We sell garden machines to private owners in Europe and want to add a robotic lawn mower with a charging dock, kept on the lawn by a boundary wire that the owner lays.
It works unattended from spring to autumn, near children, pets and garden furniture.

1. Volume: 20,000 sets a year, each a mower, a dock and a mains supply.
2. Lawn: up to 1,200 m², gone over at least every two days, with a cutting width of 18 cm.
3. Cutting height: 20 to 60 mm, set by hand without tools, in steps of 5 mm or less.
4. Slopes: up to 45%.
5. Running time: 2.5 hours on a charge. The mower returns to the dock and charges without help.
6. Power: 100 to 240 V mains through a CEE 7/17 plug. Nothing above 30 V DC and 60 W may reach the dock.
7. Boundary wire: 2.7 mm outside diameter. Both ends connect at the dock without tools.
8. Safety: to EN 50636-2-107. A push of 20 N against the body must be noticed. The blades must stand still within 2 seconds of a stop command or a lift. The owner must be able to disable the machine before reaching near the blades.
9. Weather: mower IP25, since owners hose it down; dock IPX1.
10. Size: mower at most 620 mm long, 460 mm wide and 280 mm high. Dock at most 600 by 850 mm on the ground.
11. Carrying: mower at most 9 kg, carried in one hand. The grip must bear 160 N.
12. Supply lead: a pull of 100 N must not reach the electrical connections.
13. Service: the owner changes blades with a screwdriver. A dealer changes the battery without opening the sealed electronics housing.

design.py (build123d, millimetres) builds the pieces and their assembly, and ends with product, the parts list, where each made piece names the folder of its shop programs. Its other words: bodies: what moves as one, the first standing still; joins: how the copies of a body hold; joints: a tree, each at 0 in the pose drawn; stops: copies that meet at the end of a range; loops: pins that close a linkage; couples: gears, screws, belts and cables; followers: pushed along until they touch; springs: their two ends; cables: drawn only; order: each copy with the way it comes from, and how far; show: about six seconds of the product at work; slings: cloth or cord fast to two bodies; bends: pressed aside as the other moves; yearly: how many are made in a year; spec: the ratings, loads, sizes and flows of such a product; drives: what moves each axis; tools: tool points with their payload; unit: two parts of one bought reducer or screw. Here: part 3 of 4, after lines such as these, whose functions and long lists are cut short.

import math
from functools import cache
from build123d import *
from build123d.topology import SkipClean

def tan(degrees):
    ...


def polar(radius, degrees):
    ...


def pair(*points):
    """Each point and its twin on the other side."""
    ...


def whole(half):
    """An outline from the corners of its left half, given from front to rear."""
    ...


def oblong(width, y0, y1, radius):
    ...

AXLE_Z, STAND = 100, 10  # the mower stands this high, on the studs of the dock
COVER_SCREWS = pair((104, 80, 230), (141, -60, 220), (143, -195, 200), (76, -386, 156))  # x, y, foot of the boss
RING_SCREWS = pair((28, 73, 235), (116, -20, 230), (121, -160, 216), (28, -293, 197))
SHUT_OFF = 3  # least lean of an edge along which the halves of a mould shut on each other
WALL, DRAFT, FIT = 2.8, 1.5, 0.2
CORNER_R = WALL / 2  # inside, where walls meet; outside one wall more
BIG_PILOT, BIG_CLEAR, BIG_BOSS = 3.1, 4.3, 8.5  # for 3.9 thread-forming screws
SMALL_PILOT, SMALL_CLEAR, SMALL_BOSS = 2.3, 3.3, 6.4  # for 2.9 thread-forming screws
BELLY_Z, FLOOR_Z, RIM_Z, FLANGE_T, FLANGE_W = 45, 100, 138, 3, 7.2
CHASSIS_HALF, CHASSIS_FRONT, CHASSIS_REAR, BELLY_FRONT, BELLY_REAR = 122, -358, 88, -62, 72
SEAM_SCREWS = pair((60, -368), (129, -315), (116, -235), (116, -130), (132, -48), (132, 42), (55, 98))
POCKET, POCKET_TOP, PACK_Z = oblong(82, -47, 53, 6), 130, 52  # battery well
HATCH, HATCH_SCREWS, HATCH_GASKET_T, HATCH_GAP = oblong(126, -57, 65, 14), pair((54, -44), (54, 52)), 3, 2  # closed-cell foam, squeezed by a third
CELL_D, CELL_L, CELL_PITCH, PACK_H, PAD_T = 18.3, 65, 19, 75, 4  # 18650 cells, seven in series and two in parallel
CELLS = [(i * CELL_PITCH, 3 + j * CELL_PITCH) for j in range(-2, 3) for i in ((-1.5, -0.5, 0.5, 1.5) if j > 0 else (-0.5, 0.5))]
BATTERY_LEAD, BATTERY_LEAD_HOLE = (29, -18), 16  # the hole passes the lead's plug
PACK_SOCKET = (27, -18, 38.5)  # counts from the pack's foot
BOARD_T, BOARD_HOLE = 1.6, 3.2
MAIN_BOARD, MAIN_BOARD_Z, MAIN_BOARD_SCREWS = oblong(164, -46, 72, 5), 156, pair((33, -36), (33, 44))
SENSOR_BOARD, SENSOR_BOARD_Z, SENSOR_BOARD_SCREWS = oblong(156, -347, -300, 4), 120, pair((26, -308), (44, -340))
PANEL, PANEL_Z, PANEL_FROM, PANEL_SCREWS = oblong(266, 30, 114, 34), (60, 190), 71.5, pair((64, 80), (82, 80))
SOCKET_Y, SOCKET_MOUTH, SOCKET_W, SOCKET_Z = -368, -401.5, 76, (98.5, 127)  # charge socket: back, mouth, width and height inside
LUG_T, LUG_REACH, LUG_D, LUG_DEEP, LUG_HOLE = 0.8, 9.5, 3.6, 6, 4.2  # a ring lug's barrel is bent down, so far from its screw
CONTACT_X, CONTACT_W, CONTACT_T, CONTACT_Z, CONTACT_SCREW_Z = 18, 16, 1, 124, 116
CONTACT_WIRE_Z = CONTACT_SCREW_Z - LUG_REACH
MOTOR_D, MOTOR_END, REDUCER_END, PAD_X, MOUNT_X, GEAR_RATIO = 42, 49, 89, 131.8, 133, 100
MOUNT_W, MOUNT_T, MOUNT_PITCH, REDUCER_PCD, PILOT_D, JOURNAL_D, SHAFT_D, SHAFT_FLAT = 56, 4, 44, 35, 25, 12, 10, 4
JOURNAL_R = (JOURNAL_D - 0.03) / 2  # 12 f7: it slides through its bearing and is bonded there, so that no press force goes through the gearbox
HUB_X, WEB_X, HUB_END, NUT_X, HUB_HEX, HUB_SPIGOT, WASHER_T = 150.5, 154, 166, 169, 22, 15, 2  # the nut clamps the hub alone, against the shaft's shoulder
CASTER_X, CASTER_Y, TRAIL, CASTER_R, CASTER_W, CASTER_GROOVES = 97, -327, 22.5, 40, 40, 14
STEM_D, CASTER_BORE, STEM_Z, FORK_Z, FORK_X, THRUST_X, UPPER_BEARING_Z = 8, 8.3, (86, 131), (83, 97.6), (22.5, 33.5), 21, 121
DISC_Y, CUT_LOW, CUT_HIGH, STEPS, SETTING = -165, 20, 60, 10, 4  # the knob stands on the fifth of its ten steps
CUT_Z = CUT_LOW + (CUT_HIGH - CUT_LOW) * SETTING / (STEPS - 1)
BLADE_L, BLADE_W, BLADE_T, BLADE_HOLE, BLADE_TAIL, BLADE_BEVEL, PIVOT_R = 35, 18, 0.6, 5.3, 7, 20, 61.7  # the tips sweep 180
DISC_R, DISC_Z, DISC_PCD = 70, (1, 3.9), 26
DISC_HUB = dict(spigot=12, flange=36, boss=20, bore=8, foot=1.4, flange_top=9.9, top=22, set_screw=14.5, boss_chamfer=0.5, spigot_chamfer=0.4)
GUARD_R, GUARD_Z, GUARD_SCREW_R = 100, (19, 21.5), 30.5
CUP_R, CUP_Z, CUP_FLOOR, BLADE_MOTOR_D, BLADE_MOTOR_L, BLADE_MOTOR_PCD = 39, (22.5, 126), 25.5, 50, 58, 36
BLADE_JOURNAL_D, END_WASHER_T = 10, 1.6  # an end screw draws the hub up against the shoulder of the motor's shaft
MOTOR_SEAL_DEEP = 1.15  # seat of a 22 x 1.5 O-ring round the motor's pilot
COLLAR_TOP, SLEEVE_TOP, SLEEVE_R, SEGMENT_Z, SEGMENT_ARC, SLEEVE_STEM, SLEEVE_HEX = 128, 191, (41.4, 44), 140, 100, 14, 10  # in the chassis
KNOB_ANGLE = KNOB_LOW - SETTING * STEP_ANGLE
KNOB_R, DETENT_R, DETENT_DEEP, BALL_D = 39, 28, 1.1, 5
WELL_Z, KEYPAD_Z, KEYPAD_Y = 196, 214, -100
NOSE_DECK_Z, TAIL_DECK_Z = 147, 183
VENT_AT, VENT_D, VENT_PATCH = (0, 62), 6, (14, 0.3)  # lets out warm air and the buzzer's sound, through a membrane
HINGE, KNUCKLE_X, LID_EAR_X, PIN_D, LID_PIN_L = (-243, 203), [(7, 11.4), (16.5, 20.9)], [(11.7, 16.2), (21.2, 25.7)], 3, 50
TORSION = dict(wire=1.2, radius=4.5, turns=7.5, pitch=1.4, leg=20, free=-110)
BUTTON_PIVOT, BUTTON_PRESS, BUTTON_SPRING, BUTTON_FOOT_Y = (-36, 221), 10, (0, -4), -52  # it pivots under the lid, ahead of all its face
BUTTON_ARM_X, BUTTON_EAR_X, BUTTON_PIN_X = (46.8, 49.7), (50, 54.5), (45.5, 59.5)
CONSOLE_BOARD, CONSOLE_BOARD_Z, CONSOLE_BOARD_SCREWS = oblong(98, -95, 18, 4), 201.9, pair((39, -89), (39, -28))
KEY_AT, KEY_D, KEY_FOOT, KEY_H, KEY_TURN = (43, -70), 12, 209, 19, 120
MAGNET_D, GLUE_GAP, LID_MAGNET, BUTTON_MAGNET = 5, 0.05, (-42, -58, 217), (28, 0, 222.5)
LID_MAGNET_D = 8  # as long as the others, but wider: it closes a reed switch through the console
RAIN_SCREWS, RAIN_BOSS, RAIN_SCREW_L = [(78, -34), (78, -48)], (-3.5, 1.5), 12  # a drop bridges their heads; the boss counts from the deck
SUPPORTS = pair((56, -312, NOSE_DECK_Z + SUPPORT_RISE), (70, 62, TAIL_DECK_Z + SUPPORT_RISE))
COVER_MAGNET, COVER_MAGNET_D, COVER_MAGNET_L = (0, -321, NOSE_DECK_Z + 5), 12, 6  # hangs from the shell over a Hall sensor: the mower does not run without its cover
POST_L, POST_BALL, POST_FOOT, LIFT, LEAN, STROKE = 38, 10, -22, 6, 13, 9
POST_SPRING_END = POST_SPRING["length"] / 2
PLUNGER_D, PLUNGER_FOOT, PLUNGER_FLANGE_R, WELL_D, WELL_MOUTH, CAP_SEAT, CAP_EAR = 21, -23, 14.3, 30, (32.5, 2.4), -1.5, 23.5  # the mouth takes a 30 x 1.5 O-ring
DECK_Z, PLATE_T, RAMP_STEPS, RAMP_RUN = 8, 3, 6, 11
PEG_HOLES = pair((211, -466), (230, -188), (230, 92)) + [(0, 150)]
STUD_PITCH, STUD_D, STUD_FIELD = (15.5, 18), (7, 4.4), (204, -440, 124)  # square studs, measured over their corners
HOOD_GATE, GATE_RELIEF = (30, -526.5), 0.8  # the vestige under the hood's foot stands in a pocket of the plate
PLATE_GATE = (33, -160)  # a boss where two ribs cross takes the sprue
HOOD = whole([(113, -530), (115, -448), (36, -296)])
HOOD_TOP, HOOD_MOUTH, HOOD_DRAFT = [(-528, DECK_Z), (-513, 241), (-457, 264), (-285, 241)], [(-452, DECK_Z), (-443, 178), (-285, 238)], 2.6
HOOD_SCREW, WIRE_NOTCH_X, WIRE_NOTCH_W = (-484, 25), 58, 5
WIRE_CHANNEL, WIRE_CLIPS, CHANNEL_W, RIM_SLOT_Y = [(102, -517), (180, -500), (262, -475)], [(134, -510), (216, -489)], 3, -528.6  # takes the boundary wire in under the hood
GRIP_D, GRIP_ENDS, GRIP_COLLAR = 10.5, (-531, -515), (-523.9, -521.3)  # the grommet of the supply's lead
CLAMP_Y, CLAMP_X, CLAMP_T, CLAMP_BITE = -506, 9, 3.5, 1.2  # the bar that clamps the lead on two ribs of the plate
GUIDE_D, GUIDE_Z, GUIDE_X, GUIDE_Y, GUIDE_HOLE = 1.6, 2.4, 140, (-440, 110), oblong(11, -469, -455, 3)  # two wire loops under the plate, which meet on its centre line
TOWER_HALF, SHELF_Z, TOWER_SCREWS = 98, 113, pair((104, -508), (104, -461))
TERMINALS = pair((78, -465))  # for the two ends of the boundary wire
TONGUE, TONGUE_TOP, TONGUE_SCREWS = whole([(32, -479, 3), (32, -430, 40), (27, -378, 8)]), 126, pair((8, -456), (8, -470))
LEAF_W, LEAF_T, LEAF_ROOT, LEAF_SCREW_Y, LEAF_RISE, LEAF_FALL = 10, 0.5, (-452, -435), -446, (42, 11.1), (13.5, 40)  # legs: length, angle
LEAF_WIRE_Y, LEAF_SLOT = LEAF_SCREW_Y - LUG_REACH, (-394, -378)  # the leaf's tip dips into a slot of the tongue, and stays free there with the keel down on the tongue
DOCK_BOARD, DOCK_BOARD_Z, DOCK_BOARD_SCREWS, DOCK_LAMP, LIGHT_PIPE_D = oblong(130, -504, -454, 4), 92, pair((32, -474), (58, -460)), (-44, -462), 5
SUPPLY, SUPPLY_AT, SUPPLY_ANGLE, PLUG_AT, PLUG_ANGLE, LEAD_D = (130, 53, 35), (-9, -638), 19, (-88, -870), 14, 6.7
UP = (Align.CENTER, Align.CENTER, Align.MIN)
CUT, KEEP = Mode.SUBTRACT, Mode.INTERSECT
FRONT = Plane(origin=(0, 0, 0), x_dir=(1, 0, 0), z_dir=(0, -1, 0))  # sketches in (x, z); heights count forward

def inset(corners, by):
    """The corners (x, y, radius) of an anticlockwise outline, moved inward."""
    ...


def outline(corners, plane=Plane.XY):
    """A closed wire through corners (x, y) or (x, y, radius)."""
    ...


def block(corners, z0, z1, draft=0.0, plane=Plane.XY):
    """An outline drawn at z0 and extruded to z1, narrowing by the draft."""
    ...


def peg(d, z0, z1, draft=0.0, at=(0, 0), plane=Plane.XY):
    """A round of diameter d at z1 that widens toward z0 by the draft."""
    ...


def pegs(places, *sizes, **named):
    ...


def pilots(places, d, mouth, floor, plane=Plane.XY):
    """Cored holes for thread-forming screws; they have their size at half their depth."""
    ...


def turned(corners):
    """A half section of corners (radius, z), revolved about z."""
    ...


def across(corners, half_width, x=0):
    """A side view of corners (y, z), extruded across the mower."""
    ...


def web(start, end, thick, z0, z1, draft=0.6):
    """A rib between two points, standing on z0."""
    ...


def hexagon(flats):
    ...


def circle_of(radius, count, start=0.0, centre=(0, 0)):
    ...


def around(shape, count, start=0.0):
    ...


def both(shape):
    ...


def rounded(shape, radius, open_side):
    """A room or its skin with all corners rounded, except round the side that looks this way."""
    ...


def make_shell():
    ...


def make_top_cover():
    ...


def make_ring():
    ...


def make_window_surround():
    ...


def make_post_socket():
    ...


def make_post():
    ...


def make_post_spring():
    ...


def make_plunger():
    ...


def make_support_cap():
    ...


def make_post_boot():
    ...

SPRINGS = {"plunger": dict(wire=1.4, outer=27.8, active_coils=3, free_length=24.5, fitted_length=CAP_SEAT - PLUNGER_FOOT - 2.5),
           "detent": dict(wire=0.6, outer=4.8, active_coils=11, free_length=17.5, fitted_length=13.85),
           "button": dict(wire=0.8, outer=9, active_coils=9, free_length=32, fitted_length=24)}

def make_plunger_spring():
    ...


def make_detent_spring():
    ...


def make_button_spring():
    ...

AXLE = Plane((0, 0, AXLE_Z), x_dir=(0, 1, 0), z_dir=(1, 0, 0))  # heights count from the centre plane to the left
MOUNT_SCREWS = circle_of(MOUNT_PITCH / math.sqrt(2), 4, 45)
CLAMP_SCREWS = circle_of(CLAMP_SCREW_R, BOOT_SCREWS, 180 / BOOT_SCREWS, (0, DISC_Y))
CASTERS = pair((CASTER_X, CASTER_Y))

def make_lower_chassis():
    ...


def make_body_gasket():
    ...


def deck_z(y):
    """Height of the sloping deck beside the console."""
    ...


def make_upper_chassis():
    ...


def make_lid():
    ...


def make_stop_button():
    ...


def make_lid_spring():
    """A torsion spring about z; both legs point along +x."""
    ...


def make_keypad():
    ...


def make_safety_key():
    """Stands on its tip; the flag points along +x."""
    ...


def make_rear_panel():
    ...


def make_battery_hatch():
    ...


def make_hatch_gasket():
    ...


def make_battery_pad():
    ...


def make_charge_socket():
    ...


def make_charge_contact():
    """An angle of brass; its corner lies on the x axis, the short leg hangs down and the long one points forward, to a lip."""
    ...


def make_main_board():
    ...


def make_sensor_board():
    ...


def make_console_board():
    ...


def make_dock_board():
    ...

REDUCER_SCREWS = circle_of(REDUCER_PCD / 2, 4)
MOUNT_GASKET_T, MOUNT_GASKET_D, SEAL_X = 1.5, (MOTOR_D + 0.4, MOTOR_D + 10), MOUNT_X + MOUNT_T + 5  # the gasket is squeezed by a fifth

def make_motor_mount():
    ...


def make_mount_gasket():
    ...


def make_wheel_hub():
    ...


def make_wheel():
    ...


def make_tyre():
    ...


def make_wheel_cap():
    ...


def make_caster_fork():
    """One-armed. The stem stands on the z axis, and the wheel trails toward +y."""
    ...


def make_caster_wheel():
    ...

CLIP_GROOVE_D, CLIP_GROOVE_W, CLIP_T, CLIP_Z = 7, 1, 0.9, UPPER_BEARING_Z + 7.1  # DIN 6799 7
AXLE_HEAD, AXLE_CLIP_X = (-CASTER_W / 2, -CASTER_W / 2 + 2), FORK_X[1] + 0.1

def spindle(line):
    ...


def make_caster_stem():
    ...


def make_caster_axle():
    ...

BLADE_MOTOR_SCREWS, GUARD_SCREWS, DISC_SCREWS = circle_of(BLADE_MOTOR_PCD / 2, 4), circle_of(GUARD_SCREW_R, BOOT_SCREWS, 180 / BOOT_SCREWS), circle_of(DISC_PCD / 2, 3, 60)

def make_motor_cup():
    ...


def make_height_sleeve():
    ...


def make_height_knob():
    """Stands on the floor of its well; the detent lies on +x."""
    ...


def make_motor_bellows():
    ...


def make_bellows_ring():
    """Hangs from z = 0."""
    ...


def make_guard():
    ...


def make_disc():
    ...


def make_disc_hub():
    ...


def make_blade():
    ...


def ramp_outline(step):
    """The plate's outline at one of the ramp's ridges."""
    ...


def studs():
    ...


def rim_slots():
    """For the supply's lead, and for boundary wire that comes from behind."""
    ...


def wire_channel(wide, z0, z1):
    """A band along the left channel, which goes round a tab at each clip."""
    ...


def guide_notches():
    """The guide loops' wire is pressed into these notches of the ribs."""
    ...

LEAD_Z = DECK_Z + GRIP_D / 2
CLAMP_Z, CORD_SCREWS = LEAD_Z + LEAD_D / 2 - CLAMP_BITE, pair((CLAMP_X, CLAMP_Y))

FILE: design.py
@cache
def make_dock_plate():
    rise, under = (DECK_Z - PLATE_T) / (RAMP_STEPS - 1), DECK_Z - PLATE_T
    with BuildPart() as plate:
        add([block(ramp_outline(k), 0, PLATE_T + k * rise) for k in range(RAMP_STEPS)])
        add([block(inset(ramp_outline(k), 2.6), 0, k * rise) for k in range(1, RAMP_STEPS)], mode=CUT)
        ribs = [web((x, -500), (x, 150), 2, under + 0.5, 0) for x in (-175, -97, -33, 33, 97, 175)] + [web((-245, y), (245, y), 2, under + 0.5, 0) for y in range(-400, 81, 80)]
        add(ribs)
        add([*pegs(PEG_HOLES, 21, under + 1, 0, 1), *pegs(TOWER_SCREWS, 13, under + 1, 0, 1), peg(5.2, under + 1, 0, 1, PLATE_GATE)])
        add([*pegs(PEG_HOLES, 15, DECK_Z + 1, 3, 5), *pegs(PEG_HOLES, 7, 0, 3), *pegs(TOWER_SCREWS, 8.6, 0, under, 1), *pegs(TOWER_SCREWS, BIG_CLEAR, under, DECK_Z)], mode=CUT)
        add(both(wire_channel(CHANNEL_W + 4, under - 2.4, under + 0.5) & block(ramp_outline(1), 0, DECK_Z)))  # the channel's floor
        add([*pegs(CORD_SCREWS, SMALL_BOSS + 0.6, DECK_Z, CLAMP_Z, 1), *[web((-CLAMP_X, CLAMP_Y + dy), (CLAMP_X, CLAMP_Y + dy), 1.6, DECK_Z, LEAD_Z - LEAD_D / 2) for dy in (-2, 2)]])
        add([*both(wire_channel(CHANNEL_W, DECK_Z - CHANNEL_W, DECK_Z + 1)), *rim_slots(), *guide_notches(), block(GUIDE_HOLE, under, DECK_Z), *pilots(CORD_SCREWS, SMALL_PILOT, CLAMP_Z, DECK_Z)], mode=CUT)
        add(Pos(*HOOD_GATE) * block(oblong(9, -1.7, 3, 1), DECK_Z, DECK_Z - GATE_RELIEF, 5), mode=CUT)
    foot, top = (outline(circle_of(d / 2, 4), Plane.XY.offset(z)) for d, z in zip(STUD_D, (0, STAND - DECK_Z)))
    stud = Solid(Shell([Face(foot), Face(top), *[Face(Wire.make_polygon([a @ 0, a @ 1, b @ 1, b @ 0])) for a, b in zip(foot.edges(), top.edges())]])).fix()
    rows = {x: [y for sx, y in studs() if sx == x] for x in sorted({x for x, _ in studs()})}
    lanes = [web((x, min(ys) - 4), (x, max(ys) + 4), STUD_PITCH[0], DECK_Z - 1, DECK_Z, 0) for x, ys in rows.items()]
    with SkipClean():  # each row of studs keeps a face of its own
        return plate.part.fuse(*lanes).fuse(*[Pos(x, y, DECK_Z) * stud for x, y in studs()], glue=True)


def arch(wide, high, x=0):
    """A round-topped opening that stands on the plate."""
    return [(x + cx, cz, *r) for cx, cz, *r in whole([(wide / 2 + (high + 1) * tan(SHUT_OFF), DECK_Z - 1), (wide / 2, DECK_Z + high, wide / 2 - 0.3)])]


def lead_notches():
    """For the supply's lead; the others, in the hood alone, take the ends of the garden's boundary wire."""
    side = block(arch(CHANNEL_W + 1, CHANNEL_W + 1, WIRE_CHANNEL[0][1] + 2), 106, 120, plane=Plane.YZ)
    return [*[block(arch(wide, wide, x), 500, 545, plane=FRONT) for x, wide in ((0, GRIP_D), *pair((WIRE_NOTCH_X, WIRE_NOTCH_W)))], *both(side)]


def cord_way():
    return peg(LEAD_D, -GRIP_ENDS[1], 600, at=(0, LEAD_Z), plane=FRONT)


def make_cord_clamp():
    with BuildPart() as bar:
        add(block(oblong(2 * CLAMP_X + 8, -4, 4, 3.5), 0, CLAMP_T, 1))
        with Locations(*pair((CLAMP_X, 0))):
            Hole(SMALL_CLEAR / 2)
    return bar.part


def make_cord_grip():
    """Fills the notches of tower and hood; its collar is caught between their walls."""
    with BuildPart() as grip:
        add([block(arch(wide, high), -y0, -y1, plane=FRONT) for wide, high, (y0, y1) in ((GRIP_D, GRIP_D, GRIP_ENDS), (GRIP_D + 5, GRIP_D + 2.5, GRIP_COLLAR))])
        split(bisect_by=Plane.XY.offset(DECK_Z))
        add(cord_way(), mode=CUT)
    return grip.part


def hood_body(wall, radius):
    side = [(-285, DECK_Z - 10), *HOOD_TOP[:0:-1], (HOOD_TOP[0][0] - 0.6, DECK_Z - 10)]
    with BuildPart() as body:
        add(block(inset(HOOD, wall), DECK_Z, 270, HOOD_DRAFT))
        add(across(inset(side, wall), 150), mode=KEEP)
        fillet([edge for edge in body.edges() if edge.bounding_box().max.Z > DECK_Z + 1], radius)
    return body.part


def hood_screw_way(d, side, start):
    return peg(d, side * start, side * 170, at=HOOD_SCREW, plane=Plane.YZ)


HOOD_PAD_X, HOOD_SEAT_X = 109.5, 111.6  # the tower's bosses end here, and the hood's screws bear here


@cache
def make_dock_hood():
    y, z = HOOD_SCREW
    with BuildPart() as hood:
        add(hood_body(0, 5.5))
        add(hood_body(WALL, 5.5 - WALL), mode=CUT)
        add(across([*HOOD_MOUTH, (-285, 0), (HOOD_MOUTH[0][0] - 0.1, 0)], 150), mode=CUT)
        add(both(web((HOOD_PAD_X + 0.35, y), (HOOD_PAD_X + 6, y), 16, DECK_Z, 70, -0.8) & hood_body(WALL / 2, 4)))
        add([*lead_notches(), *[hood_screw_way(d, side, start) for side in (1, -1) for d, start in ((BIG_CLEAR, 90), (10, HOOD_SEAT_X))]], mode=CUT)
    return hood.part


def tower_body(wall):
    side = [(-521, DECK_Z - 10), (-411, DECK_Z - 10), (-419, 33, 5), (-446, 37, CORNER_R), (-448, SHELF_Z, 5), (-480, SHELF_Z, CORNER_R), (-484, 224, 5), (-506.5, 224, 5)]
    plan = whole([(TOWER_HALF, -540), (TOWER_HALF, -444, 8), (68, -408)])
    return rounded(block(inset(plan, wall), DECK_Z, 230, DRAFT) & across(inset(side, wall), 150), CORNER_R + WALL - wall, (0, 0, -1))


@cache
def make_dock_tower():
    under = SHELF_Z - WALL
    with BuildPart() as tower:
        add(tower_body(0))
        add(both(peg(BIG_BOSS, TOWER_HALF - 2, HOOD_PAD_X, 1, HOOD_SCREW, Plane.YZ)))
        add([*pegs(TOWER_SCREWS, BIG_BOSS - 0.7, DECK_Z, DECK_Z + 18, 1), *[web((x * 0.92, y), (x, y), 2.4, DECK_Z, DECK_Z + 17) for x, y in TOWER_SCREWS]])
        add(tower_body(WALL), mode=CUT)
        add(pegs(DOCK_BOARD_SCREWS, SMALL_BOSS, under + 1, DOCK_BOARD_Z + BOARD_T, 1))
        add([Pos(*at) * terminal_way(0, under, SHELF_Z) for at in TERMINALS], mode=CUT)
        add([lead_notches()[0], *pilots(TOWER_SCREWS, BIG_PILOT, DECK_Z, DECK_Z + 15.5), *pilots(DOCK_BOARD_SCREWS, SMALL_PILOT, DOCK_BOARD_Z, DOCK_BOARD_Z + 13), *pegs(TONGUE_SCREWS, BIG_CLEAR, under, SHELF_Z),
             *pegs(pair((CONTACT_X, LEAF_WIRE_Y)), LUG_HOLE, under, SHELF_Z), peg(LIGHT_PIPE_D + 2 * GLUE_GAP, under, SHELF_Z, at=DOCK_LAMP), *[hood_screw_way(BIG_PILOT, side, TOWER_HALF - 2.2) for side in (1, -1)]], mode=CUT)
    return tower.part

def make_dock_tongue():
    leaf_screws = pair((CONTACT_X, LEAF_SCREW_Y))
    with BuildPart() as tongue:
        add(block(TONGUE, SHELF_Z, TONGUE_TOP, 3))
        fillet(tongue.edges().group_by(Axis.Z)[-1], 1.5)
        add(block(inset(TONGUE, 2.4), SHELF_Z, TONGUE_TOP - 2.4, 3), mode=CUT)
        add([*pegs(TONGUE_SCREWS, BIG_BOSS, TONGUE_TOP - 1, SHELF_Z, 1), *pegs(leaf_screws, BIG_BOSS - 0.5, TONGUE_TOP - 1, SHELF_Z + 1, 1), web((0, -460), (0, -380), 1.8, TONGUE_TOP - 1, SHELF_Z + 1)])
        add([web((side * CONTACT_X + edge, LEAF_ROOT[0]), (side * CONTACT_X + edge, LEAF_ROOT[1]), 1.4, TONGUE_TOP - 1, TONGUE_TOP + 1.2, 0) for side in (1, -1) for edge in (LEAF_W / 2 + 0.9, -LEAF_W / 2 - 0.9)])
        add([*pilots(TONGUE_SCREWS, BIG_PILOT, SHELF_Z, TONGUE_TOP - 2), *pilots(leaf_screws, BIG_PILOT, TONGUE_TOP, TONGUE_TOP - 10), *pegs(pair((CONTACT_X, LEAF_WIRE_Y)), LUG_HOLE, SHELF_Z, TONGUE_TOP)], mode=CUT)
        add(both(web(*[(CONTACT_X, y) for y in LEAF_SLOT], LEAF_W + 1.2, TONGUE_TOP - 3, TONGUE_TOP, 0) & block(inset(TONGUE, 3.1), SHELF_Z, TONGUE_TOP)), mode=CUT)
    return tongue.part


LEAF_BEND_R = 3


def make_dock_contact():
    """A spring leaf as it sits under the docked mower, pressed down by LEAF_STROKE; its root lies on z = 0."""
    knee = (LEAF_ROOT[1], 0)
    crest = (knee[0] + polar(*LEAF_RISE)[0], polar(*LEAF_RISE)[1])
    tip = (crest[0] + polar(*LEAF_FALL)[0], crest[1] - polar(*LEAF_FALL)[1])
    under = [(LEAF_ROOT[0], 0), (*knee, LEAF_BEND_R + LEAF_T), (*crest, LEAF_BEND_R), tip]
    top = inset([*under, (tip[0] + polar(20, 90 - LEAF_FALL[1])[0], tip[1] + polar(20, 90 - LEAF_FALL[1])[1]), (LEAF_ROOT[0], 20)], LEAF_T)
    with BuildPart() as leaf:
        add(across([*under, (tip[0] + polar(LEAF_T, 90 - LEAF_FALL[1])[0], tip[1] + polar(LEAF_T, 90 - LEAF_FALL[1])[1]), top[2], top[1], (LEAF_ROOT[0], LEAF_T)], LEAF_W / 2))
        with Locations((0, LEAF_SCREW_Y)):
            Hole(BIG_CLEAR / 2)
    return leaf.part


# ---------------------------------------------------------------- bought parts
def pan_screw(d, length, head, high, point):
    with BuildPart() as screw:
        add(turned([(0, -length), (point[0] / 2, -length), (d / 2, point[1] - length), (d / 2, 0), (head / 2, 0), (head / 2, 0.55 * high), (head / 3, high), (0, high)]))
        add(around(web((-0.5 * d, 0), (0.5 * d, 0), 0.22 * d, high, 0.45 * high, 0), 4)[:2], mode=CUT)
    return screw.part


def make_tapping_screw(d, length):
    return pan_screw(d, length, 1.9 * d, 0.83 * d, (0.2 * d, 0.8 * d))


def make_machine_screw(length):
    """ISO 7045 M4."""
    return pan_screw(4, length, 8, 3.1, (3.1, 0.48))


def make_blade_screw():
    """M4 with a shoulder on which the blade swings; its head bears on z = 0."""
    with BuildPart() as screw:
        add(turned([(0, -6.5), (1.6, -6.5), (2, -6.1), (2, -DISC_Z[0]), (2.5, -DISC_Z[0]), (2.5, 0), (4.5, 0), (4.5, 1), (3, 2.2), (0, 2.2)]))
        add(around(web((-2, 0), (2, 0), 0.9, 2.2, 0.6, 0), 4)[:2], mode=CUT)
    return screw.part


def make_set_screw():
    """ISO 4026 M4 x 6."""
    with BuildPart() as screw:
        add(turned([(0, -6), (1.55, -6), (2, -5.5), (2, 0), (0, 0)]))
        add(block(hexagon(2), 0, -2.3), mode=CUT)
    return screw.part


def make_ring_of(bore, outside, z0, z1):
    with BuildPart() as ring:
        add(peg(outside, z0, z1))
        Hole(bore / 2)
    return ring.part


def make_nut():
    """ISO 4032 M4."""
    with BuildPart() as nut:
        add(block(hexagon(7), 0, 3.2))
        Hole(2)
    return nut.part


LOCK_NUTS = {4: (7, 3.2, 5, 5.6), 8: (13, 6.8, 9.2, 10.4)}  # ISO 10511: across flats, height of the hexagon, whole height, top of the collar


def make_lock_nut(d):
    flats, body, high, collar = LOCK_NUTS[d]
    with BuildPart() as nut:
        add(block(hexagon(flats), 0, body))
        add(peg(collar, body, high, 20))
        Hole(d / 2)
    return nut.part


def make_clip():
    """DIN 6799 7; its mouth looks to +x."""
    with BuildPart() as clip:
        add(make_ring_of(CLIP_GROOVE_D, 14, 0, CLIP_T))
        add(web((0, 0), (8, 0), 5.9, 0, CLIP_T, 0), mode=CUT)
    return clip.part


def make_pin(length):
    r = PIN_D / 2
    return spindle([(r - 0.3, 0), (r, 0.3), (r, length - 0.3), (r - 0.3, length)])


def make_magnet(d=MAGNET_D, long=MAGNET_D):
    r = d / 2
    return spindle([(r - 0.15, 0), (r, 0.2), (r, long - 0.2), (r - 0.15, long)])


def make_ball():
    with BuildPart() as ball:
        Sphere(BALL_D / 2)
    return ball.part


def make_o_ring(bore, cord):
    with BuildPart() as ring:
        Torus((bore + cord) / 2, cord / 2)
    return ring.part


def make_shaft_seal():
    """12 x 22 x 7, with its lip as it sits on the shaft."""
    with BuildPart() as seal:
        add(turned([(11, 0), (11, 7), (6.6, 7), (6.6, 4), (JOURNAL_R, 2), (JOURNAL_R, 1.6), (6.8, 0.8), (8.2, 0.8), (8.2, 5.2), (9.6, 5.2), (9.6, 0)]))
    return seal.part


GEARMOTOR_FACE, THREAD_END = MOUNT_X + 1.6, NUT_X + 13.5  # ends of the reducer's pilot and of its shaft


def make_gearmotor_case():
    r = MOTOR_D / 2
    with BuildPart() as case:
        add(turned([(0, MOTOR_END), (r - 1, MOTOR_END), (r, MOTOR_END + 1), (r, REDUCER_END - 0.5), (r - 0.5, REDUCER_END), (r, REDUCER_END + 0.5), (r, MOUNT_X), (PILOT_D / 2, MOUNT_X), (PILOT_D / 2, GEARMOTOR_FACE),
                    (JOURNAL_D / 2 + 0.03, GEARMOTOR_FACE), (JOURNAL_D / 2 + 0.03, 120), (17.5, 120), (17.5, REDUCER_END + 2), (2.53, REDUCER_END + 2), (2.53, REDUCER_END - 3), (19, REDUCER_END - 3), (19, 81), (10.5, 81),
                    (10.5, 59), (19, 59), (19, MOTOR_END + 5), (2.53, MOTOR_END + 5), (2.53, MOTOR_END + 1), (0, MOTOR_END + 1)]))
        add(pegs(REDUCER_SCREWS, 4, MOUNT_X, MOUNT_X - 8), mode=CUT)
    return case.part


def make_gearmotor_rotor():
    return spindle([(2.5, MOTOR_END + 1.1), (2.5, MOTOR_END + 5.1), (4, MOTOR_END + 5.1), (4, 58), (10, 58), (10, 82), (4, 82), (4, REDUCER_END - 3.1), (2.5, REDUCER_END - 3.1), (2.5, REDUCER_END + 8)])


def make_gearmotor_output():
    """The planet stages, and the output shaft with its shoulder, its flat and its threaded end."""
    stages = [corner for k in range(3) for z in [REDUCER_END + 2.1 + 9.6 * k] for corner in ((17, z), (17, z + 8.6), (8, z + 8.6), (8, z + 9.6))]
    with BuildPart() as output:
        add(spindle([*stages, (JOURNAL_R, stages[-1][1]), (JOURNAL_R, HUB_X - 0.7), (JOURNAL_R - 0.25, HUB_X), (SHAFT_D / 2, HUB_X), (SHAFT_D / 2, NUT_X - 1.6), (4, NUT_X - 1),
                     (4, THREAD_END - 0.6), (3.4, THREAD_END)]))
        add([web((SHAFT_FLAT, 0), (SHAFT_D, 0), 2 * SHAFT_D, HUB_X, NUT_X, 0), peg(5.4, REDUCER_END, REDUCER_END + 8.4)], mode=CUT)
    return output.part


def make_blade_motor_case():
    r, top, bore = BLADE_MOTOR_D / 2, CUP_FLOOR + BLADE_MOTOR_L, BLADE_JOURNAL_D / 2 + 0.03
    with BuildPart() as case:
        add(turned([(bore, CUP_FLOOR - 2), (11, CUP_FLOOR - 2), (11, CUP_FLOOR), (r, CUP_FLOOR), (r, top - 1.5), (r - 1.5, top), (0, top), (0, top - 1), (4.03, top - 1), (4.03, top - 7), (r - 2, top - 7), (r - 2, top - 14),
                    (13.5, top - 14), (13.5, CUP_FLOOR + 17), (r - 2, CUP_FLOOR + 17), (r - 2, CUP_FLOOR + 10), (bore, CUP_FLOOR + 10)]))
        add(pegs(BLADE_MOTOR_SCREWS, 4, CUP_FLOOR, CUP_FLOOR + 8.5), mode=CUT)
    return case.part


def make_blade_motor_rotor():
    top, r, journal, shoulder = CUP_FLOOR + BLADE_MOTOR_L, DISC_HUB["bore"] / 2, BLADE_JOURNAL_D / 2, DISC_HUB["top"]
    with BuildPart() as rotor:
        add(spindle([(r - 0.5, 2), (r - 0.01, 2.5), (r - 0.01, shoulder), (journal, shoulder), (journal, CUP_FLOOR + 10.1), (6, CUP_FLOOR + 10.1), (6, CUP_FLOOR + 16), (13, CUP_FLOOR + 16), (13, top - 13),
                     (6, top - 13), (6, top - 7.1), (r, top - 7.1), (r, top - 1.2)]))
        add([web((r - 0.5, 0), (r + 1, 0), 2 * r, 11, 19, 0), peg(4, 2, 12)], mode=CUT)
    return rotor.part


def make_battery():
    """Fourteen upright cells between two caps, with the protection board in the upper one."""
    edge = CELL_PITCH / 2 + 0.8
    (narrow, front), (wide, rear), step = (CELL_PITCH / 2 + edge, CELLS[0][1] - edge), (1.5 * CELL_PITCH + edge + 0.7, CELLS[-1][1] + edge), CELLS[-1][1] - CELL_PITCH - edge
    cap = whole([(narrow, front, 9), (narrow, step, 4), (wide, step, 9), (wide, rear, 9)])
    with BuildPart() as pack:
        add([block(cap, 0, 6), block(cap, PACK_H - 9, PACK_H)])
        with Locations(*[(x, y, 3) for x, y in CELLS]):
            Cylinder(CELL_D / 2, CELL_L, align=UP)
        with Locations((BATTERY_LEAD[0] - 3, BATTERY_LEAD[1], PACK_SOCKET[2] - 4.75)):
            Box(16, 14, 9.5)  # carries its socket
        add(Pos(*PACK_SOCKET) * make_power_socket(BATTERY_WAYS))
    return pack.part


WAY, SOCKET_H, PLUG_H = 2.5, 7, 9.8  # JST XH


def make_socket(ways):
    """Pin 1 lies toward -x."""
    with BuildPart() as socket:
        Box(WAY * (ways - 1) + 4.9, 5.75, SOCKET_H, align=UP)
        with Locations((0, 0, 2)):
            Box(WAY * (ways - 1) + 3.2, 4.1, SOCKET_H, align=UP, mode=CUT)
        with Locations((0, -2.5, 3)):
            Box(1.6, 1.5, SOCKET_H, align=UP, mode=CUT)  # keyway
    return socket.part


def make_plug(ways):
    with BuildPart() as plug:
        with Locations((0, 0, 2)):
            Box(WAY * (ways - 1) + 3.2, 4.14, PLUG_H - 2, align=UP)
        with Locations((0, -2.3, 3.2)):
            Box(1.3, 1, PLUG_H - 3.2, align=UP)  # key
    return plug.part


POWER_WAY, POWER_PLUG_H, POST_W, POST_HOLE = 3.96, 16.5, 1.14, 1.7  # JST VH


def power_posts(ways, wide, z0, z1):
    return [Pos(POWER_WAY * (k - (ways - 1) / 2), 0) * block(oblong(wide, -wide / 2, wide / 2, 0), z0, z1) for k in range(ways)]


def make_power_socket(ways):
    """Pin 1 lies toward -x; the wall on +y keys and latches the plug."""
    span = POWER_WAY * (ways - 1)
    with BuildPart() as socket:
        add([block(oblong(span + 3.9, -4.8, 2, 0), 0, 3.2), block(oblong(span + 1.5, 2, 3.7, 0), 0, 9.4), *power_posts(ways, POST_W, 3.2, 10.9)])
    return socket.part


def make_power_plug(ways):
    span = POWER_WAY * (ways - 1)
    with BuildPart() as plug:
        add([block(oblong(span + 3.9, -4.8, 1.9, 0), 3.2, POWER_PLUG_H), block(oblong(6, 1.9, 5.2, 0), 11, 13), block(oblong(6, 3.9, 5.2, 0), 5.5, POWER_PLUG_H)])
        add(power_posts(ways, POST_W - 0.04, 3.2, 12), mode=CUT)
    return plug.part


def make_ring_lug():
    """Lies on z = 0; its barrel hangs down on +x."""
    with BuildPart() as lug:
        add([peg(8, 0, LUG_T), web((0, 0), (LUG_REACH - 1, 0), LUG_D - 0.6, 0, LUG_T, 0), peg(LUG_D, -LUG_DEEP, LUG_T, at=(LUG_REACH, 0))])
        add([peg(BIG_CLEAR, 0, LUG_T), peg(2, -LUG_DEEP, LUG_T, at=(LUG_REACH, 0))], mode=CUT)
    return lug.part


def make_vent_membrane():
    d, thick = VENT_PATCH
    return spindle([(d / 2, 0), (d / 2, thick)])


def make_wire_seal():
    """For a lead of 2; its collar bears on z = 0."""
    with BuildPart() as seal:
        add(turned([(0.95, 1.5), (0.95, -5), (1.5, -5), (2.15, -3.3), (1.95, -3), (1.95, 0), (2.75, 0), (2.75, 1.5)]))
    return seal.part


def make_terminal_post():
    """Binding post, 4 mm, with an M4 stud; z = 0 is the panel's face."""
    with BuildPart() as post:
        add(turned([(0, -18), (1.65, -18), (2, -17.65), (2, 3), (3, 3), (3, 17.5), (2.03, 17.5), (2.03, 6.5), (0, 6.5)]))
        add(peg(2, -4, 4, at=(0, 4.4), plane=FRONT), mode=CUT)
    return post.part


def terminal_way(grow, z0, z1):
    """The terminal's spigot: a round of 8 with two flats 6.5 apart."""
    return peg(8 + grow, z0, z1) & web((0, -5), (0, 5), 6.5 + grow, z0, z1, 0)


def make_terminal_cap():
    """The binding post's collar and its screw cap, run down."""
    with BuildPart() as cap:
        add(turned([(0, 0), (5.5, 0), (5.5, 2.5), (5, 3), (5, 18.2), (4.2, 19), (0, 19)]))
        add(terminal_way(-0.2, -2, 0))
        add([turned([(0, -2), (2.05, -2), (2.05, 3), (3.05, 3), (3.05, 17.6), (2.3, 17.6), (2.3, 19), (0, 19)]), *pegs(circle_of(5.2, 18), 1.2, 7, 19)], mode=CUT)
    return cap.part


def make_light_pipe():
    r = LIGHT_PIPE_D / 2
    return spindle([(r - 0.3, -9), (r, -8.5), (r, 0), (r + 1, 0), (r + 1, 1.5), (r - 0.5, 3)])


def make_power_supply():
    long, wide, high = SUPPLY
    with BuildPart() as supply:
        add(block(oblong(long, -wide / 2, wide / 2, 4), 0, high, 4))
        fillet(supply.edges().group_by(Axis.Z)[-1], 1.4)
        corners = pair((long / 2 - 5.5, wide / 2 - 5.5), (long / 2 - 5.5, 5.5 - wide / 2))
        add([block([(x + math.copysign(2.5, x) + cx, y + math.copysign(2.5, y) + cy, r) for cx, cy, r in oblong(15, -7.5, 7.5, 5)], 4, high) for x, y in corners], mode=CUT)  # a foot in each corner
        add(pegs(corners, 4, 0, 4), mode=CUT)
        add([peg(12 - 0.8 * k, side * (long / 2 - 3 + 4 * k), side * (long / 2 + 1 + 4 * k), 8, (0, high / 2), Plane.YZ) for side in (1, -1) for k in range(5)])  # bend reliefs
    return supply.part


def make_mains_plug():
    """CEE 7/17; its face lies on z = 0."""
    with BuildPart() as plug:
        add(turned([(0, 0), (18.4, 0), (18.4, 17.5), (19.25, 17.5), (19.25, 21.5), (12, 26), (11, 38), (0, 38)]))
        add([peg(11.5 - 0.7 * k, 38 + 4.8 * k, 42.8 + 4.8 * k, 10) for k in range(5)])
        add([web((0, side * 7), (0, side * 20), 7.5, 0, 17.5, 0) for side in (1, -1)], mode=CUT)
    return plug.part


def make_mains_pins():
    with BuildPart() as pins:
        add([Pos(x, 0) * turned([(0, -19), (2.4, -19, 2.2), (2.4, 0), (0, 0)]) for x in (-9.5, 9.5)])
    return pins.part


# ---------------------------------------------------------------- assembly
# Sockets: (x, y, turn) on their boards
MAIN_LONG = {"left motor": (56, 16, 90), "right motor": (-56, 16, 270), "sensor": (-56, -38, 0), "console": (0, 30, 0)}
CHARGE_SOCKET, BATTERY_SOCKET, BLADE_SOCKET = (52, -38), (17, -38), (-11.6, -38)
SENSOR_SOCKET, CONSOLE_SOCKET, RAIN_SOCKET = (0, -310), (0, -22), (26, -8)
DOCK_SOCKETS = {"contacts": (0, -478, 180), "guide": (-22, -462, 180)}  # the board hangs upside down; turned so, their pins run as on the mower's charge socket, with plus toward +x
LOOP_BLOCK, SUPPLY_BLOCK, TERMINAL_LUG_Z = (-52, -495), (-2.5, -495), SHELF_Z - WALL - 5.5  # the dock board's screw terminals, and the lug between each post's nuts
LONG, SHORT, BATTERY_WAYS, GUIDE_WAYS = 8, 4, 3, 5  # the guide loops have a plug of their own, which does not fit the socket for 30 V

MOWER = Pos(0, 0, STAND)  # it docks on the plate's centre line
OVER = Rot(0, 180, 0)
SIDES = [MOWER * Rot(0, 0, turn) * AXLE.location for turn in (0, 180)]
CUTTER = MOWER * Pos(0, DISC_Y, CUT_Z)
KNOB = MOWER * Pos(0, DISC_Y, 0) * Rot(0, 0, KNOB_ANGLE)
POSTS = [MOWER * Pos(*at) for at in SUPPORTS]
FORKS = [MOWER * Pos(*at) for at in CASTERS]
CASTER_AXLES = [fork * Pos(0, TRAIL, CASTER_R) * Rot(0, 90, 0) for fork in FORKS]
BLADES = [CUTTER * Rot(0, 0, 90 * k) * Pos(PIVOT_R, 0) for k in range(4)]
DOCK_BOARD_AT = Pos(0, 0, DOCK_BOARD_Z + BOARD_T) * OVER
LONG_SOCKETS = [*[MOWER * Pos(x, y, MAIN_BOARD_Z + BOARD_T) * Rot(0, 0, turn) for x, y, turn in MAIN_LONG.values()],
                MOWER * Pos(*SENSOR_SOCKET, SENSOR_BOARD_Z + BOARD_T), MOWER * Pos(*CONSOLE_SOCKET, CONSOLE_BOARD_Z) * OVER]
CONTACTS_AT, GUIDE_AT = (DOCK_BOARD_AT * Pos(x, y, BOARD_T) * Rot(0, 0, turn) for x, y, turn in DOCK_SOCKETS.values())
SHORT_SOCKETS = [MOWER * Pos(*CHARGE_SOCKET, MAIN_BOARD_Z + BOARD_T), MOWER * Pos(*RAIN_SOCKET, CONSOLE_BOARD_Z) * OVER, CONTACTS_AT]
BATTERY_AT, BLADE_AT = (MOWER * Pos(*at, MAIN_BOARD_Z + BOARD_T) for at in (BATTERY_SOCKET, BLADE_SOCKET))
PACK_AT = MOWER * Pos(0, 0, PACK_Z) * Pos(*PACK_SOCKET)
CHARGE_LUGS = [MOWER * Pos(x, SOCKET_Y - 2.5 - CONTACT_T, CONTACT_SCREW_Z) * Rot(90, 0, 0) * Rot(0, 0, -90) for x in (CONTACT_X, -CONTACT_X)]
LEAF_LUGS = [Pos(x, LEAF_SCREW_Y, TONGUE_TOP + LEAF_T) * Rot(0, 0, -90) for x in (CONTACT_X, -CONTACT_X)]
RAIN_LUGS = [MOWER * Pos(x, y, deck_z(y) + RAIN_BOSS[0] - LUG_T) * Rot(0, 0, 180) for x, y in RAIN_SCREWS]
TERMINAL_LUGS = [Pos(*at, TERMINAL_LUG_Z) * Rot(0, 0, -90) for at in TERMINALS]
SUPPLY_PLACE = Pos(*SUPPLY_AT) * Rot(0, 0, SUPPLY_ANGLE)
PLUG_PLACE = Pos(*PLUG_AT, 19.25) * Rot(0, 0, PLUG_ANGLE) * Rot(0, 90, 0) * Rot(0, 0, 90)
LID_SPRING_AT = MOWER * Plane((-TORSION["turns"] * TORSION["pitch"] / 2, *HINGE), x_dir=(0, 1, 0), z_dir=(1, 0, 0)).location
BALL_Z = WELL_Z + BALL_D / 2 - DETENT_DEEP

if __name__ == "__main__":
    screw_16, screw_13, screw_9, small_screw = make_tapping_screw(3.9, 16), make_tapping_screw(3.9, 13), make_tapping_screw(3.9, 9.5), make_tapping_screw(2.9, 9.5)
    machine_screw, disc_screw, rain_screw, rain_nut = make_machine_screw(10), make_machine_screw(8), make_machine_screw(RAIN_SCREW_L), make_lock_nut(4)
    post_socket, post, plunger, support_cap, post_boot, plunger_spring = make_post_socket(), make_post(), make_plunger(), make_support_cap(), make_post_boot(), make_plunger_spring()
    post_spring, well_seal, lug = make_post_spring(), make_o_ring(WELL_D, 1.5), make_ring_lug()
    case, rotor, output, mount, mount_gasket, seal = make_gearmotor_case(), make_gearmotor_rotor(), make_gearmotor_output(), make_motor_mount(), make_mount_gasket(), make_shaft_seal()
    hub, wheel, tyre, wheel_cap, nut, washer = make_wheel_hub(), make_wheel(), make_tyre(), make_wheel_cap(), make_lock_nut(8), make_ring_of(8.4, 24, 0, WASHER_T)
    fork, caster_wheel, stem, axle, clip = make_caster_fork(), make_caster_wheel(), make_caster_stem(), make_caster_axle(), make_clip()
    spacer = make_ring_of(STEM_D + 0.2, 12, 0, UPPER_BEARING_Z - FLOOR_Z - 7)
    inner_6801, outer_6801, inner_608, outer_608 = make_ring_of(12, 14.9, 0, 5), make_ring_of(15, 21, 0, 5), make_ring_of(8, 12.5, 0, 7), make_ring_of(13.1, 22, 0, 7)
    blade, blade_screw, insert, magnet, short_pin = make_blade(), make_blade_screw(), make_ring_of(4, 5, -6, 0), make_magnet(), make_pin(BUTTON_PIN_X[1] - BUTTON_PIN_X[0])
    charge_contact, dock_contact, wire_seal = make_charge_contact(), make_dock_contact(), make_wire_seal()
    terminal_post, terminal_cap, terminal_washer, small_nut = make_terminal_post(), make_terminal_cap(), make_ring_of(4.1, 11, 0, 1.5), make_nut()
    long_socket, long_plug, short_socket, short_plug = make_socket(LONG), make_plug(LONG), make_socket(SHORT), make_plug(SHORT)
    battery_plug = make_power_plug(BATTERY_WAYS)
    assembly = Compound(children=[
        Location() * make_dock_plate(),  # Dock plate-1
        Location() * make_dock_tower(),  # Dock tower-1
        Location() * make_dock_hood(),  # Dock hood-1
        Location() * make_dock_tongue(),  # Dock tongue-1
        *[Pos(x, 0, TONGUE_TOP) * dock_contact for x in (CONTACT_X, -CONTACT_X)],  # Dock contact
        Location() * make_cord_grip(),  # Cord grip-1
        Pos(0, CLAMP_Y, CLAMP_Z) * make_cord_clamp(),  # Cord clamp-1
        *[Pos(x, y, CLAMP_Z + CLAMP_T) * small_screw for x, y in CORD_SCREWS],  # Cord screw
        Pos(*DOCK_LAMP, SHELF_Z) * make_light_pipe(),  # Light pipe-1
        *[Pos(*at, SHELF_Z) * terminal_post for at in TERMINALS],  # Terminal post
        *[Pos(*at, SHELF_Z) * terminal_cap for at in TERMINALS],  # Terminal cap
        *[Pos(*at, SHELF_Z - WALL) * OVER * terminal_washer for at in TERMINALS],  # Terminal washer
        *[Pos(*at, z) * OVER * small_nut for z in (SHELF_Z - WALL - 1.5, TERMINAL_LUG_Z) for at in TERMINALS],  # Terminal nut
        *[at * lug for at in TERMINAL_LUGS + LEAF_LUGS + CHARGE_LUGS + RAIN_LUGS],  # Ring lug
        DOCK_BOARD_AT * make_dock_board(),  # Dock board-1
        *[Pos(x, y, DECK_Z - PLATE_T) * OVER * screw_16 for x, y in TOWER_SCREWS],  # Tower screw
        *[Pos(side * HOOD_SEAT_X, *HOOD_SCREW) * Rot(0, 90 * side, 0) * screw_13 for side in (1, -1)],  # Hood screw
        *[Pos(x, y, SHELF_Z - WALL) * OVER * screw_13 for x, y in TONGUE_SCREWS],  # Tongue screw
        *[at * Pos(0, 0, LUG_T) * screw_9 for at in LEAF_LUGS],  # Dock contact screw
        *[Pos(x, y, DOCK_BOARD_Z) * OVER * small_screw for x, y in DOCK_BOARD_SCREWS],  # Dock board screw
        SUPPLY_PLACE * make_power_supply(),  # Power supply-1
        PLUG_PLACE * make_mains_plug(),  # Mains plug-1
        PLUG_PLACE * make_mains_pins(),  # Mains pins-1
        MOWER * make_shell(),  # Shell-1
        MOWER * make_top_cover(),  # Top cover-1
        MOWER * make_ring(),  # Console ring-1
        MOWER * make_window_surround(),  # Window surround-1
        MOWER * Pos(*COVER_MAGNET) * make_magnet(COVER_MAGNET_D, COVER_MAGNET_L),  # Cover magnet-1
        *[MOWER * Pos(x, y, z - 2.5) * OVER * small_screw for x, y, z in COVER_SCREWS],  # Cover screw
        *[MOWER * Pos(x, y, z - 2.5) * OVER * small_screw for x, y, z in RING_SCREWS],  # Ring screw
        *[at * post_socket for at in POSTS],  # Post socket
        *[at * post for at in POSTS],  # Post
        *[at * Pos(0, 0, POST_FOOT) * magnet for at in POSTS],  # Post magnet
        *[at * Pos(0, 0, -POST_SPRING_END) * post_spring for at in POSTS],  # Post spring
        *[at * plunger for at in POSTS],  # Plunger
        *[at * Pos(0, 0, PLUNGER_FOOT + 2.5) * plunger_spring for at in POSTS],  # Plunger spring
        *[at * support_cap for at in POSTS],  # Support cap
        *[at * Pos(0, 0, CAP_SEAT - 1.1) * well_seal for at in POSTS],  # Well seal
        *[at * post_boot for at in POSTS],  # Post bellows
        *[at * Pos(x, 0, CAP_SEAT + 2.5) * small_screw for at in POSTS for x in (CAP_EAR, -CAP_EAR)],  # Support screw
        MOWER * make_lower_chassis(),  # Lower chassis-1
        MOWER * make_upper_chassis(),  # Upper chassis-1
        MOWER * make_body_gasket(),  # Body gasket-1
        *[MOWER * Pos(x, y, RIM_Z + FLANGE_T) * screw_16 for x, y in SEAM_SCREWS],  # Seam screw
        MOWER * make_rear_panel(),  # Rear panel-1
        *[MOWER * Pos(x, y, FLOOR_Z - 3) * OVER * screw_13 for x, y in PANEL_SCREWS],  # Panel screw
        MOWER * Pos(0, 0, PACK_Z) * make_battery(),  # Battery-1
        MOWER * Pos(0, 0, PACK_Z + PACK_H) * make_battery_pad(),  # Battery pad-1
        MOWER * Pos(0, 0, BELLY_Z - HATCH_GAP) * make_hatch_gasket(),  # Hatch gasket-1
        MOWER * make_battery_hatch(),  # Battery hatch-1
        *[MOWER * Pos(x, y, BELLY_Z - HATCH_GAP - WALL) * OVER * screw_13 for x, y in HATCH_SCREWS],  # Hatch screw
        *[MOWER * Pos(x, CHASSIS_FRONT + (RIM_Z - CONTACT_WIRE_Z) * tan(DRAFT), CONTACT_WIRE_Z) * Rot(90, 0, 0) * wire_seal for x in (CONTACT_X, -CONTACT_X)],  # Wire seal
        MOWER * make_charge_socket(),  # Charge socket-1
        *[MOWER * Pos(x, SOCKET_Y - 2.5, CONTACT_Z + CONTACT_T) * charge_contact for x in (CONTACT_X, -CONTACT_X)],  # Charge contact
        *[at * Pos(0, 0, LUG_T) * screw_13 for at in CHARGE_LUGS],  # Charge screw
        MOWER * Pos(0, 0, MAIN_BOARD_Z) * make_main_board(),  # Main board-1
        *[MOWER * Pos(x, y, MAIN_BOARD_Z + BOARD_T) * small_screw for x, y in MAIN_BOARD_SCREWS],  # Main board screw
        MOWER * Pos(0, 0, SENSOR_BOARD_Z) * make_sensor_board(),  # Sensor board-1
        *[MOWER * Pos(x, y, SENSOR_BOARD_Z + BOARD_T) * small_screw for x, y in SENSOR_BOARD_SCREWS],  # Sensor board screw
        MOWER * Pos(0, 0, CONSOLE_BOARD_Z) * make_console_board(),  # Console board-1
        *[MOWER * Pos(x, y, CONSOLE_BOARD_Z) * OVER * small_screw for x, y in CONSOLE_BOARD_SCREWS],  # Console board screw
        *[at * long_socket for at in LONG_SOCKETS],  # Long socket
        *[at * long_plug for at in LONG_SOCKETS],  # Long plug
        *[at * short_socket for at in SHORT_SOCKETS],  # Short socket
        *[at * short_plug for at in SHORT_SOCKETS],  # Short plug
        GUIDE_AT * make_socket(GUIDE_WAYS),  # Guide socket-1
        GUIDE_AT * make_plug(GUIDE_WAYS),  # Guide plug-1
        BATTERY_AT * make_power_socket(BATTERY_WAYS),  # Battery socket-1
        *[at * battery_plug for at in (BATTERY_AT, PACK_AT)],  # Battery plug
        BLADE_AT * make_power_socket(LONG),  # Blade socket-1
        BLADE_AT * make_power_plug(LONG),  # Blade plug-1
        MOWER * make_keypad(),  # Keypad-1
        MOWER * Pos(*VENT_AT, TAIL_DECK_Z - WALL) * OVER * make_vent_membrane(),  # Vent membrane-1
        *[MOWER * Pos(x, y, deck_z(y) + RAIN_BOSS[1]) * rain_screw for x, y in RAIN_SCREWS],  # Rain screw
        *[at * OVER * rain_nut for at in RAIN_LUGS],  # Rain nut
        MOWER * Pos(*KEY_AT, KEY_FOOT) * Rot(0, 0, KEY_TURN) * make_safety_key(),  # Safety key-1
        MOWER * Pos(*KEY_AT, KEY_FOOT) * magnet,  # Key magnet-1
        MOWER * make_lid(),  # Lid-1
        MOWER * Pos(*LID_MAGNET) * make_magnet(LID_MAGNET_D),  # Lid magnet-1
        MOWER * Pos(-LID_PIN_L / 2, *HINGE) * Rot(0, 90, 0) * make_pin(LID_PIN_L),  # Lid pin-1
        MOWER * Pos(0, *HINGE) * Rot(0, 90, 0) * make_ring_of(PIN_D + 0.2, 7, -6.5, 6.5),  # Spring sleeve-1
        LID_SPRING_AT * make_lid_spring(),  # Lid spring-1
        MOWER * make_stop_button(),  # Stop button-1
        MOWER * Pos(*BUTTON_MAGNET) * magnet,  # Button magnet-1
        *[MOWER * Pos(side * BUTTON_PIN_X[0], *BUTTON_PIVOT) * Rot(0, 90 * side, 0) * short_pin for side in (1, -1)],  # Button pin

        MOWER * Pos(*BUTTON_SPRING, KEYPAD_Z) * make_button_spring(),  # Button spring-1
        *[side * case for side in SIDES],  # Gearmotor case
        *[side * rotor for side in SIDES],  # Gearmotor rotor
        *[side * output for side in SIDES],  # Gearmotor output
        *[side * mount for side in SIDES],  # Motor mount
        *[side * Pos(0, 0, MOUNT_X - MOUNT_GASKET_T) * mount_gasket for side in SIDES],  # Mount gasket
        *[side * Pos(x, y, MOUNT_X + MOUNT_T) * machine_screw for side in SIDES for x, y in REDUCER_SCREWS],  # Gearmotor screw
        *[side * Pos(x, y, MOUNT_X + MOUNT_T) * screw_13 for side in SIDES for x, y in MOUNT_SCREWS],  # Mount screw
        *[side * Pos(0, 0, MOUNT_X + MOUNT_T) * inner_6801 for side in SIDES],  # Wheel bearing inner
        *[side * Pos(0, 0, MOUNT_X + MOUNT_T) * outer_6801 for side in SIDES],  # Wheel bearing outer
        *[side * Pos(0, 0, SEAL_X) * seal for side in SIDES],  # Shaft seal
        *[side * hub for side in SIDES],  # Wheel hub
        *[side * wheel for side in SIDES],  # Drive wheel
        *[side * tyre for side in SIDES],  # Tyre
        *[side * Pos(0, 0, NUT_X) * washer for side in SIDES],  # Wheel washer
        *[side * Pos(0, 0, NUT_X + WASHER_T) * nut for side in SIDES],  # Wheel nut
        *[side * wheel_cap for side in SIDES],  # Wheel cap
        *[at * fork for at in FORKS],  # Caster fork
        *[at * stem for at in FORKS],  # Caster stem
        *[at * Pos(0, 0, z) * inner_608 for at in FORKS for z in (FLOOR_Z, UPPER_BEARING_Z)],  # Caster bearing inner
        *[at * Pos(0, 0, z) * outer_608 for at in FORKS for z in (FLOOR_Z, UPPER_BEARING_Z)],  # Caster bearing outer
        *[at * Pos(0, 0, FLOOR_Z + 7) * spacer for at in FORKS],  # Bearing spacer
        *[at * Pos(0, 0, CLIP_Z + 0.05) * Rot(0, 0, -90) * clip for at in FORKS],  # Stem clip
        *[at * caster_wheel for at in CASTER_AXLES],  # Caster wheel
        *[at * axle for at in CASTER_AXLES],  # Caster axle
        *[at * Pos(0, 0, AXLE_CLIP_X + 0.05) * Rot(0, 0, 180) * clip for at in CASTER_AXLES],  # Axle clip
        CUTTER * make_motor_cup(),  # Motor cup-1
        CUTTER * Pos(0, 0, CUP_FLOOR - MOTOR_SEAL_DEEP / 2) * make_o_ring(22, 1.5),  # Motor seal-1
        CUTTER * make_blade_motor_case(),  # Blade motor case-1
        CUTTER * make_blade_motor_rotor(),  # Blade motor rotor-1
        *[CUTTER * Pos(x, y, CUP_Z[0]) * OVER * machine_screw for x, y in BLADE_MOTOR_SCREWS],  # Blade motor screw
        CUTTER * make_motor_bellows(),  # Motor bellows-1
        MOWER * Pos(0, DISC_Y, FLOOR_Z) * make_bellows_ring(),  # Bellows ring-1
        *[MOWER * Pos(x, y, FLOOR_Z - 4) * OVER * screw_13 for x, y in CLAMP_SCREWS],  # Bellows screw
        CUTTER * make_guard(),  # Guard-1
        *[CUTTER * Pos(x, y, GUARD_Z[0]) * OVER * screw_13 for x, y in GUARD_SCREWS],  # Guard screw
        CUTTER * make_disc_hub(),  # Disc hub-1
        CUTTER * Pos(DISC_HUB["bore"] / 2 + 5.5, 0, DISC_HUB["set_screw"]) * Rot(0, 90, 0) * make_set_screw(),  # Hub set screw-1
        CUTTER * Pos(0, 0, DISC_HUB["foot"]) * OVER * make_ring_of(4.3, 12, 0, END_WASHER_T),  # Hub washer-1
        CUTTER * Pos(0, 0, DISC_HUB["foot"] - END_WASHER_T) * OVER * machine_screw,  # Hub end screw-1
        CUTTER * make_disc(),  # Cutting disc-1
        *[CUTTER * Pos(x, y, DISC_Z[0]) * OVER * disc_screw for x, y in DISC_SCREWS],  # Disc screw
        *[at * Pos(0, 0, DISC_Z[0]) * OVER * insert for at in BLADES],  # Blade insert
        *[at * Pos(0, 0, 0.03) * blade for at in BLADES],  # Blade
        *[at * OVER * blade_screw for at in BLADES],  # Blade screw
        KNOB * make_height_sleeve(),  # Height sleeve-1
        KNOB * Pos(0, 0, WELL_Z - 1.5) * make_o_ring(SLEEVE_STEM, 2),  # Stem seal-1
        KNOB * Pos(0, 0, WELL_Z) * make_height_knob(),  # Height knob-1
        KNOB * Pos(0, 0, WELL_Z + 13) * screw_13,  # Knob screw-1
        KNOB * Pos(DETENT_R, 0, BALL_Z) * make_ball(),  # Detent ball-1
        KNOB * Pos(DETENT_R, 0, WELL_Z + 17 - SPRINGS["detent"]["fitted_length"]) * make_detent_spring(),  # Detent spring-1
    ])


# ---------------------------------------------------------------- product
def each(name, count, first=1):
    return [f"{name}-{k}" for k in range(first, first + count)]


def one(*names, k=1):
    return [f"{name}-{k}" for name in names]


def connectors(half):
    return [*each(f"Long {half}", len(LONG_SOCKETS)), *each(f"Short {half}", len(SHORT_SOCKETS)), *one(f"Guide {half}", f"Battery {half}", f"Blade {half}")]


def made(folder, material, finish, **more):
    return {"folder": folder, "material": material, "finish": finish, **more}


def unit(name, material, finish, grams, **more):
    return {"bought": name, "material": material, "finish": finish, "grams": grams, **more}


def tapped(places, z0, z1):
    return [{"male": False, "d": 4, "pitch": 0.7, "from": [x, y, z0], "to": [x, y, z1]} for x, y in places]


def spot(x, y, z):
    """A point of the mower, as it stands on the dock."""
    return [x, y, z + STAND]


def point(place, *at):
    return list((place * Pos(*at)).position)


def hinge(name, on, moves, at, axis, **more):
    return {"name": name, "type": "hinge", "on": on, "moves": moves, "at": at, "axis": axis, **more}


def slide(name, on, moves, at, axis, span, **more):
    return {"name": name, "type": "slide", "on": on, "moves": moves, "at": at, "axis": axis, "range": span, **more}


def put(copies, way=None, travel=40, **more):
    return {"put": [copies] if isinstance(copies, str) else copies, **({"from": way, "travel": travel} if way else {}), **more}


def group(name, way, travel, *steps):
    return [{"group": name, "steps": list(steps)}, put("@" + name, way, travel)]


def lead(d, start, *way, end, bodies=("chassis", "chassis"), finish="black rubber"):
    """A cable from (point, direction) through points of the assembly to (point, direction)."""
    points = [start[0], *way, end[0]]
    headings = [start[1], *[list((Vector(c) - Vector(a)).normalized()) for a, c in zip(points, points[2:])], end[1]]
    return {"d": d, "finish": finish, "through": [[bodies[k > 0], list(p), list(h)] for k, (p, h) in enumerate(zip(points, headings))]}


def into(socket, x=0, high=PLUG_H):
    """Where a lead enters the plug in this socket."""
    top, foot = Vector(point(socket, x, 0, high)), Vector(point(socket, x, 0, 0))
    return list(top), list((foot - top).normalized())


def crimped(lug):
    """Where a lead leaves the barrel of a ring lug."""
    root, end = (Vector(point(lug, LUG_REACH, 0, z)) for z in (0, -LUG_DEEP))
    return list(end), list((end - root).normalized())


def screwed(terminal, pole):
    """Where a core enters a screw terminal of the dock board."""
    return point(DOCK_BOARD_AT, terminal[0] + 5 * pole, terminal[1] - 4.6, BOARD_T + 4), Y


def guide_loop(side):
    """Down through the plate, to the ramp on its centre line, and back along one side."""
    (front, rear), x = GUIDE_Y, DOCK_SOCKETS["guide"][0]
    under = [(GUIDE_D / 2, y) for y in (-456, front, front + 40, rear - 30, rear - 15)] + [(15, rear), (33, rear), (GUIDE_X - 30, rear), (GUIDE_X - 15, rear)]
    under += [(GUIDE_X, y) for y in (rear - 15, rear - 30, front + 30, front + 15)] + [(GUIDE_X - 15, front), (GUIDE_X - 30, front), (33, front), (18, front), (7, front - 5), (3.4, -456)]
    down, up = ([(-x + side * out, -462, 68), (side * at + 6, -465, 38), (side * at, -465, 14), (side * at, -463, 6)] for at, out in ((GUIDE_D / 2, WAY), (3.2, 2 * WAY)))
    return lead(GUIDE_D, out_of(GUIDE_AT, side * WAY), *down, *[(side * x, y, GUIDE_Z) for x, y in under], *up[::-1], end=into(GUIDE_AT, side * 2 * WAY), bodies=("dock", "dock"), finish="white rubber")


def out_of(socket, x=0):
    at, way = into(socket, x)
    return at, [-v for v in way]
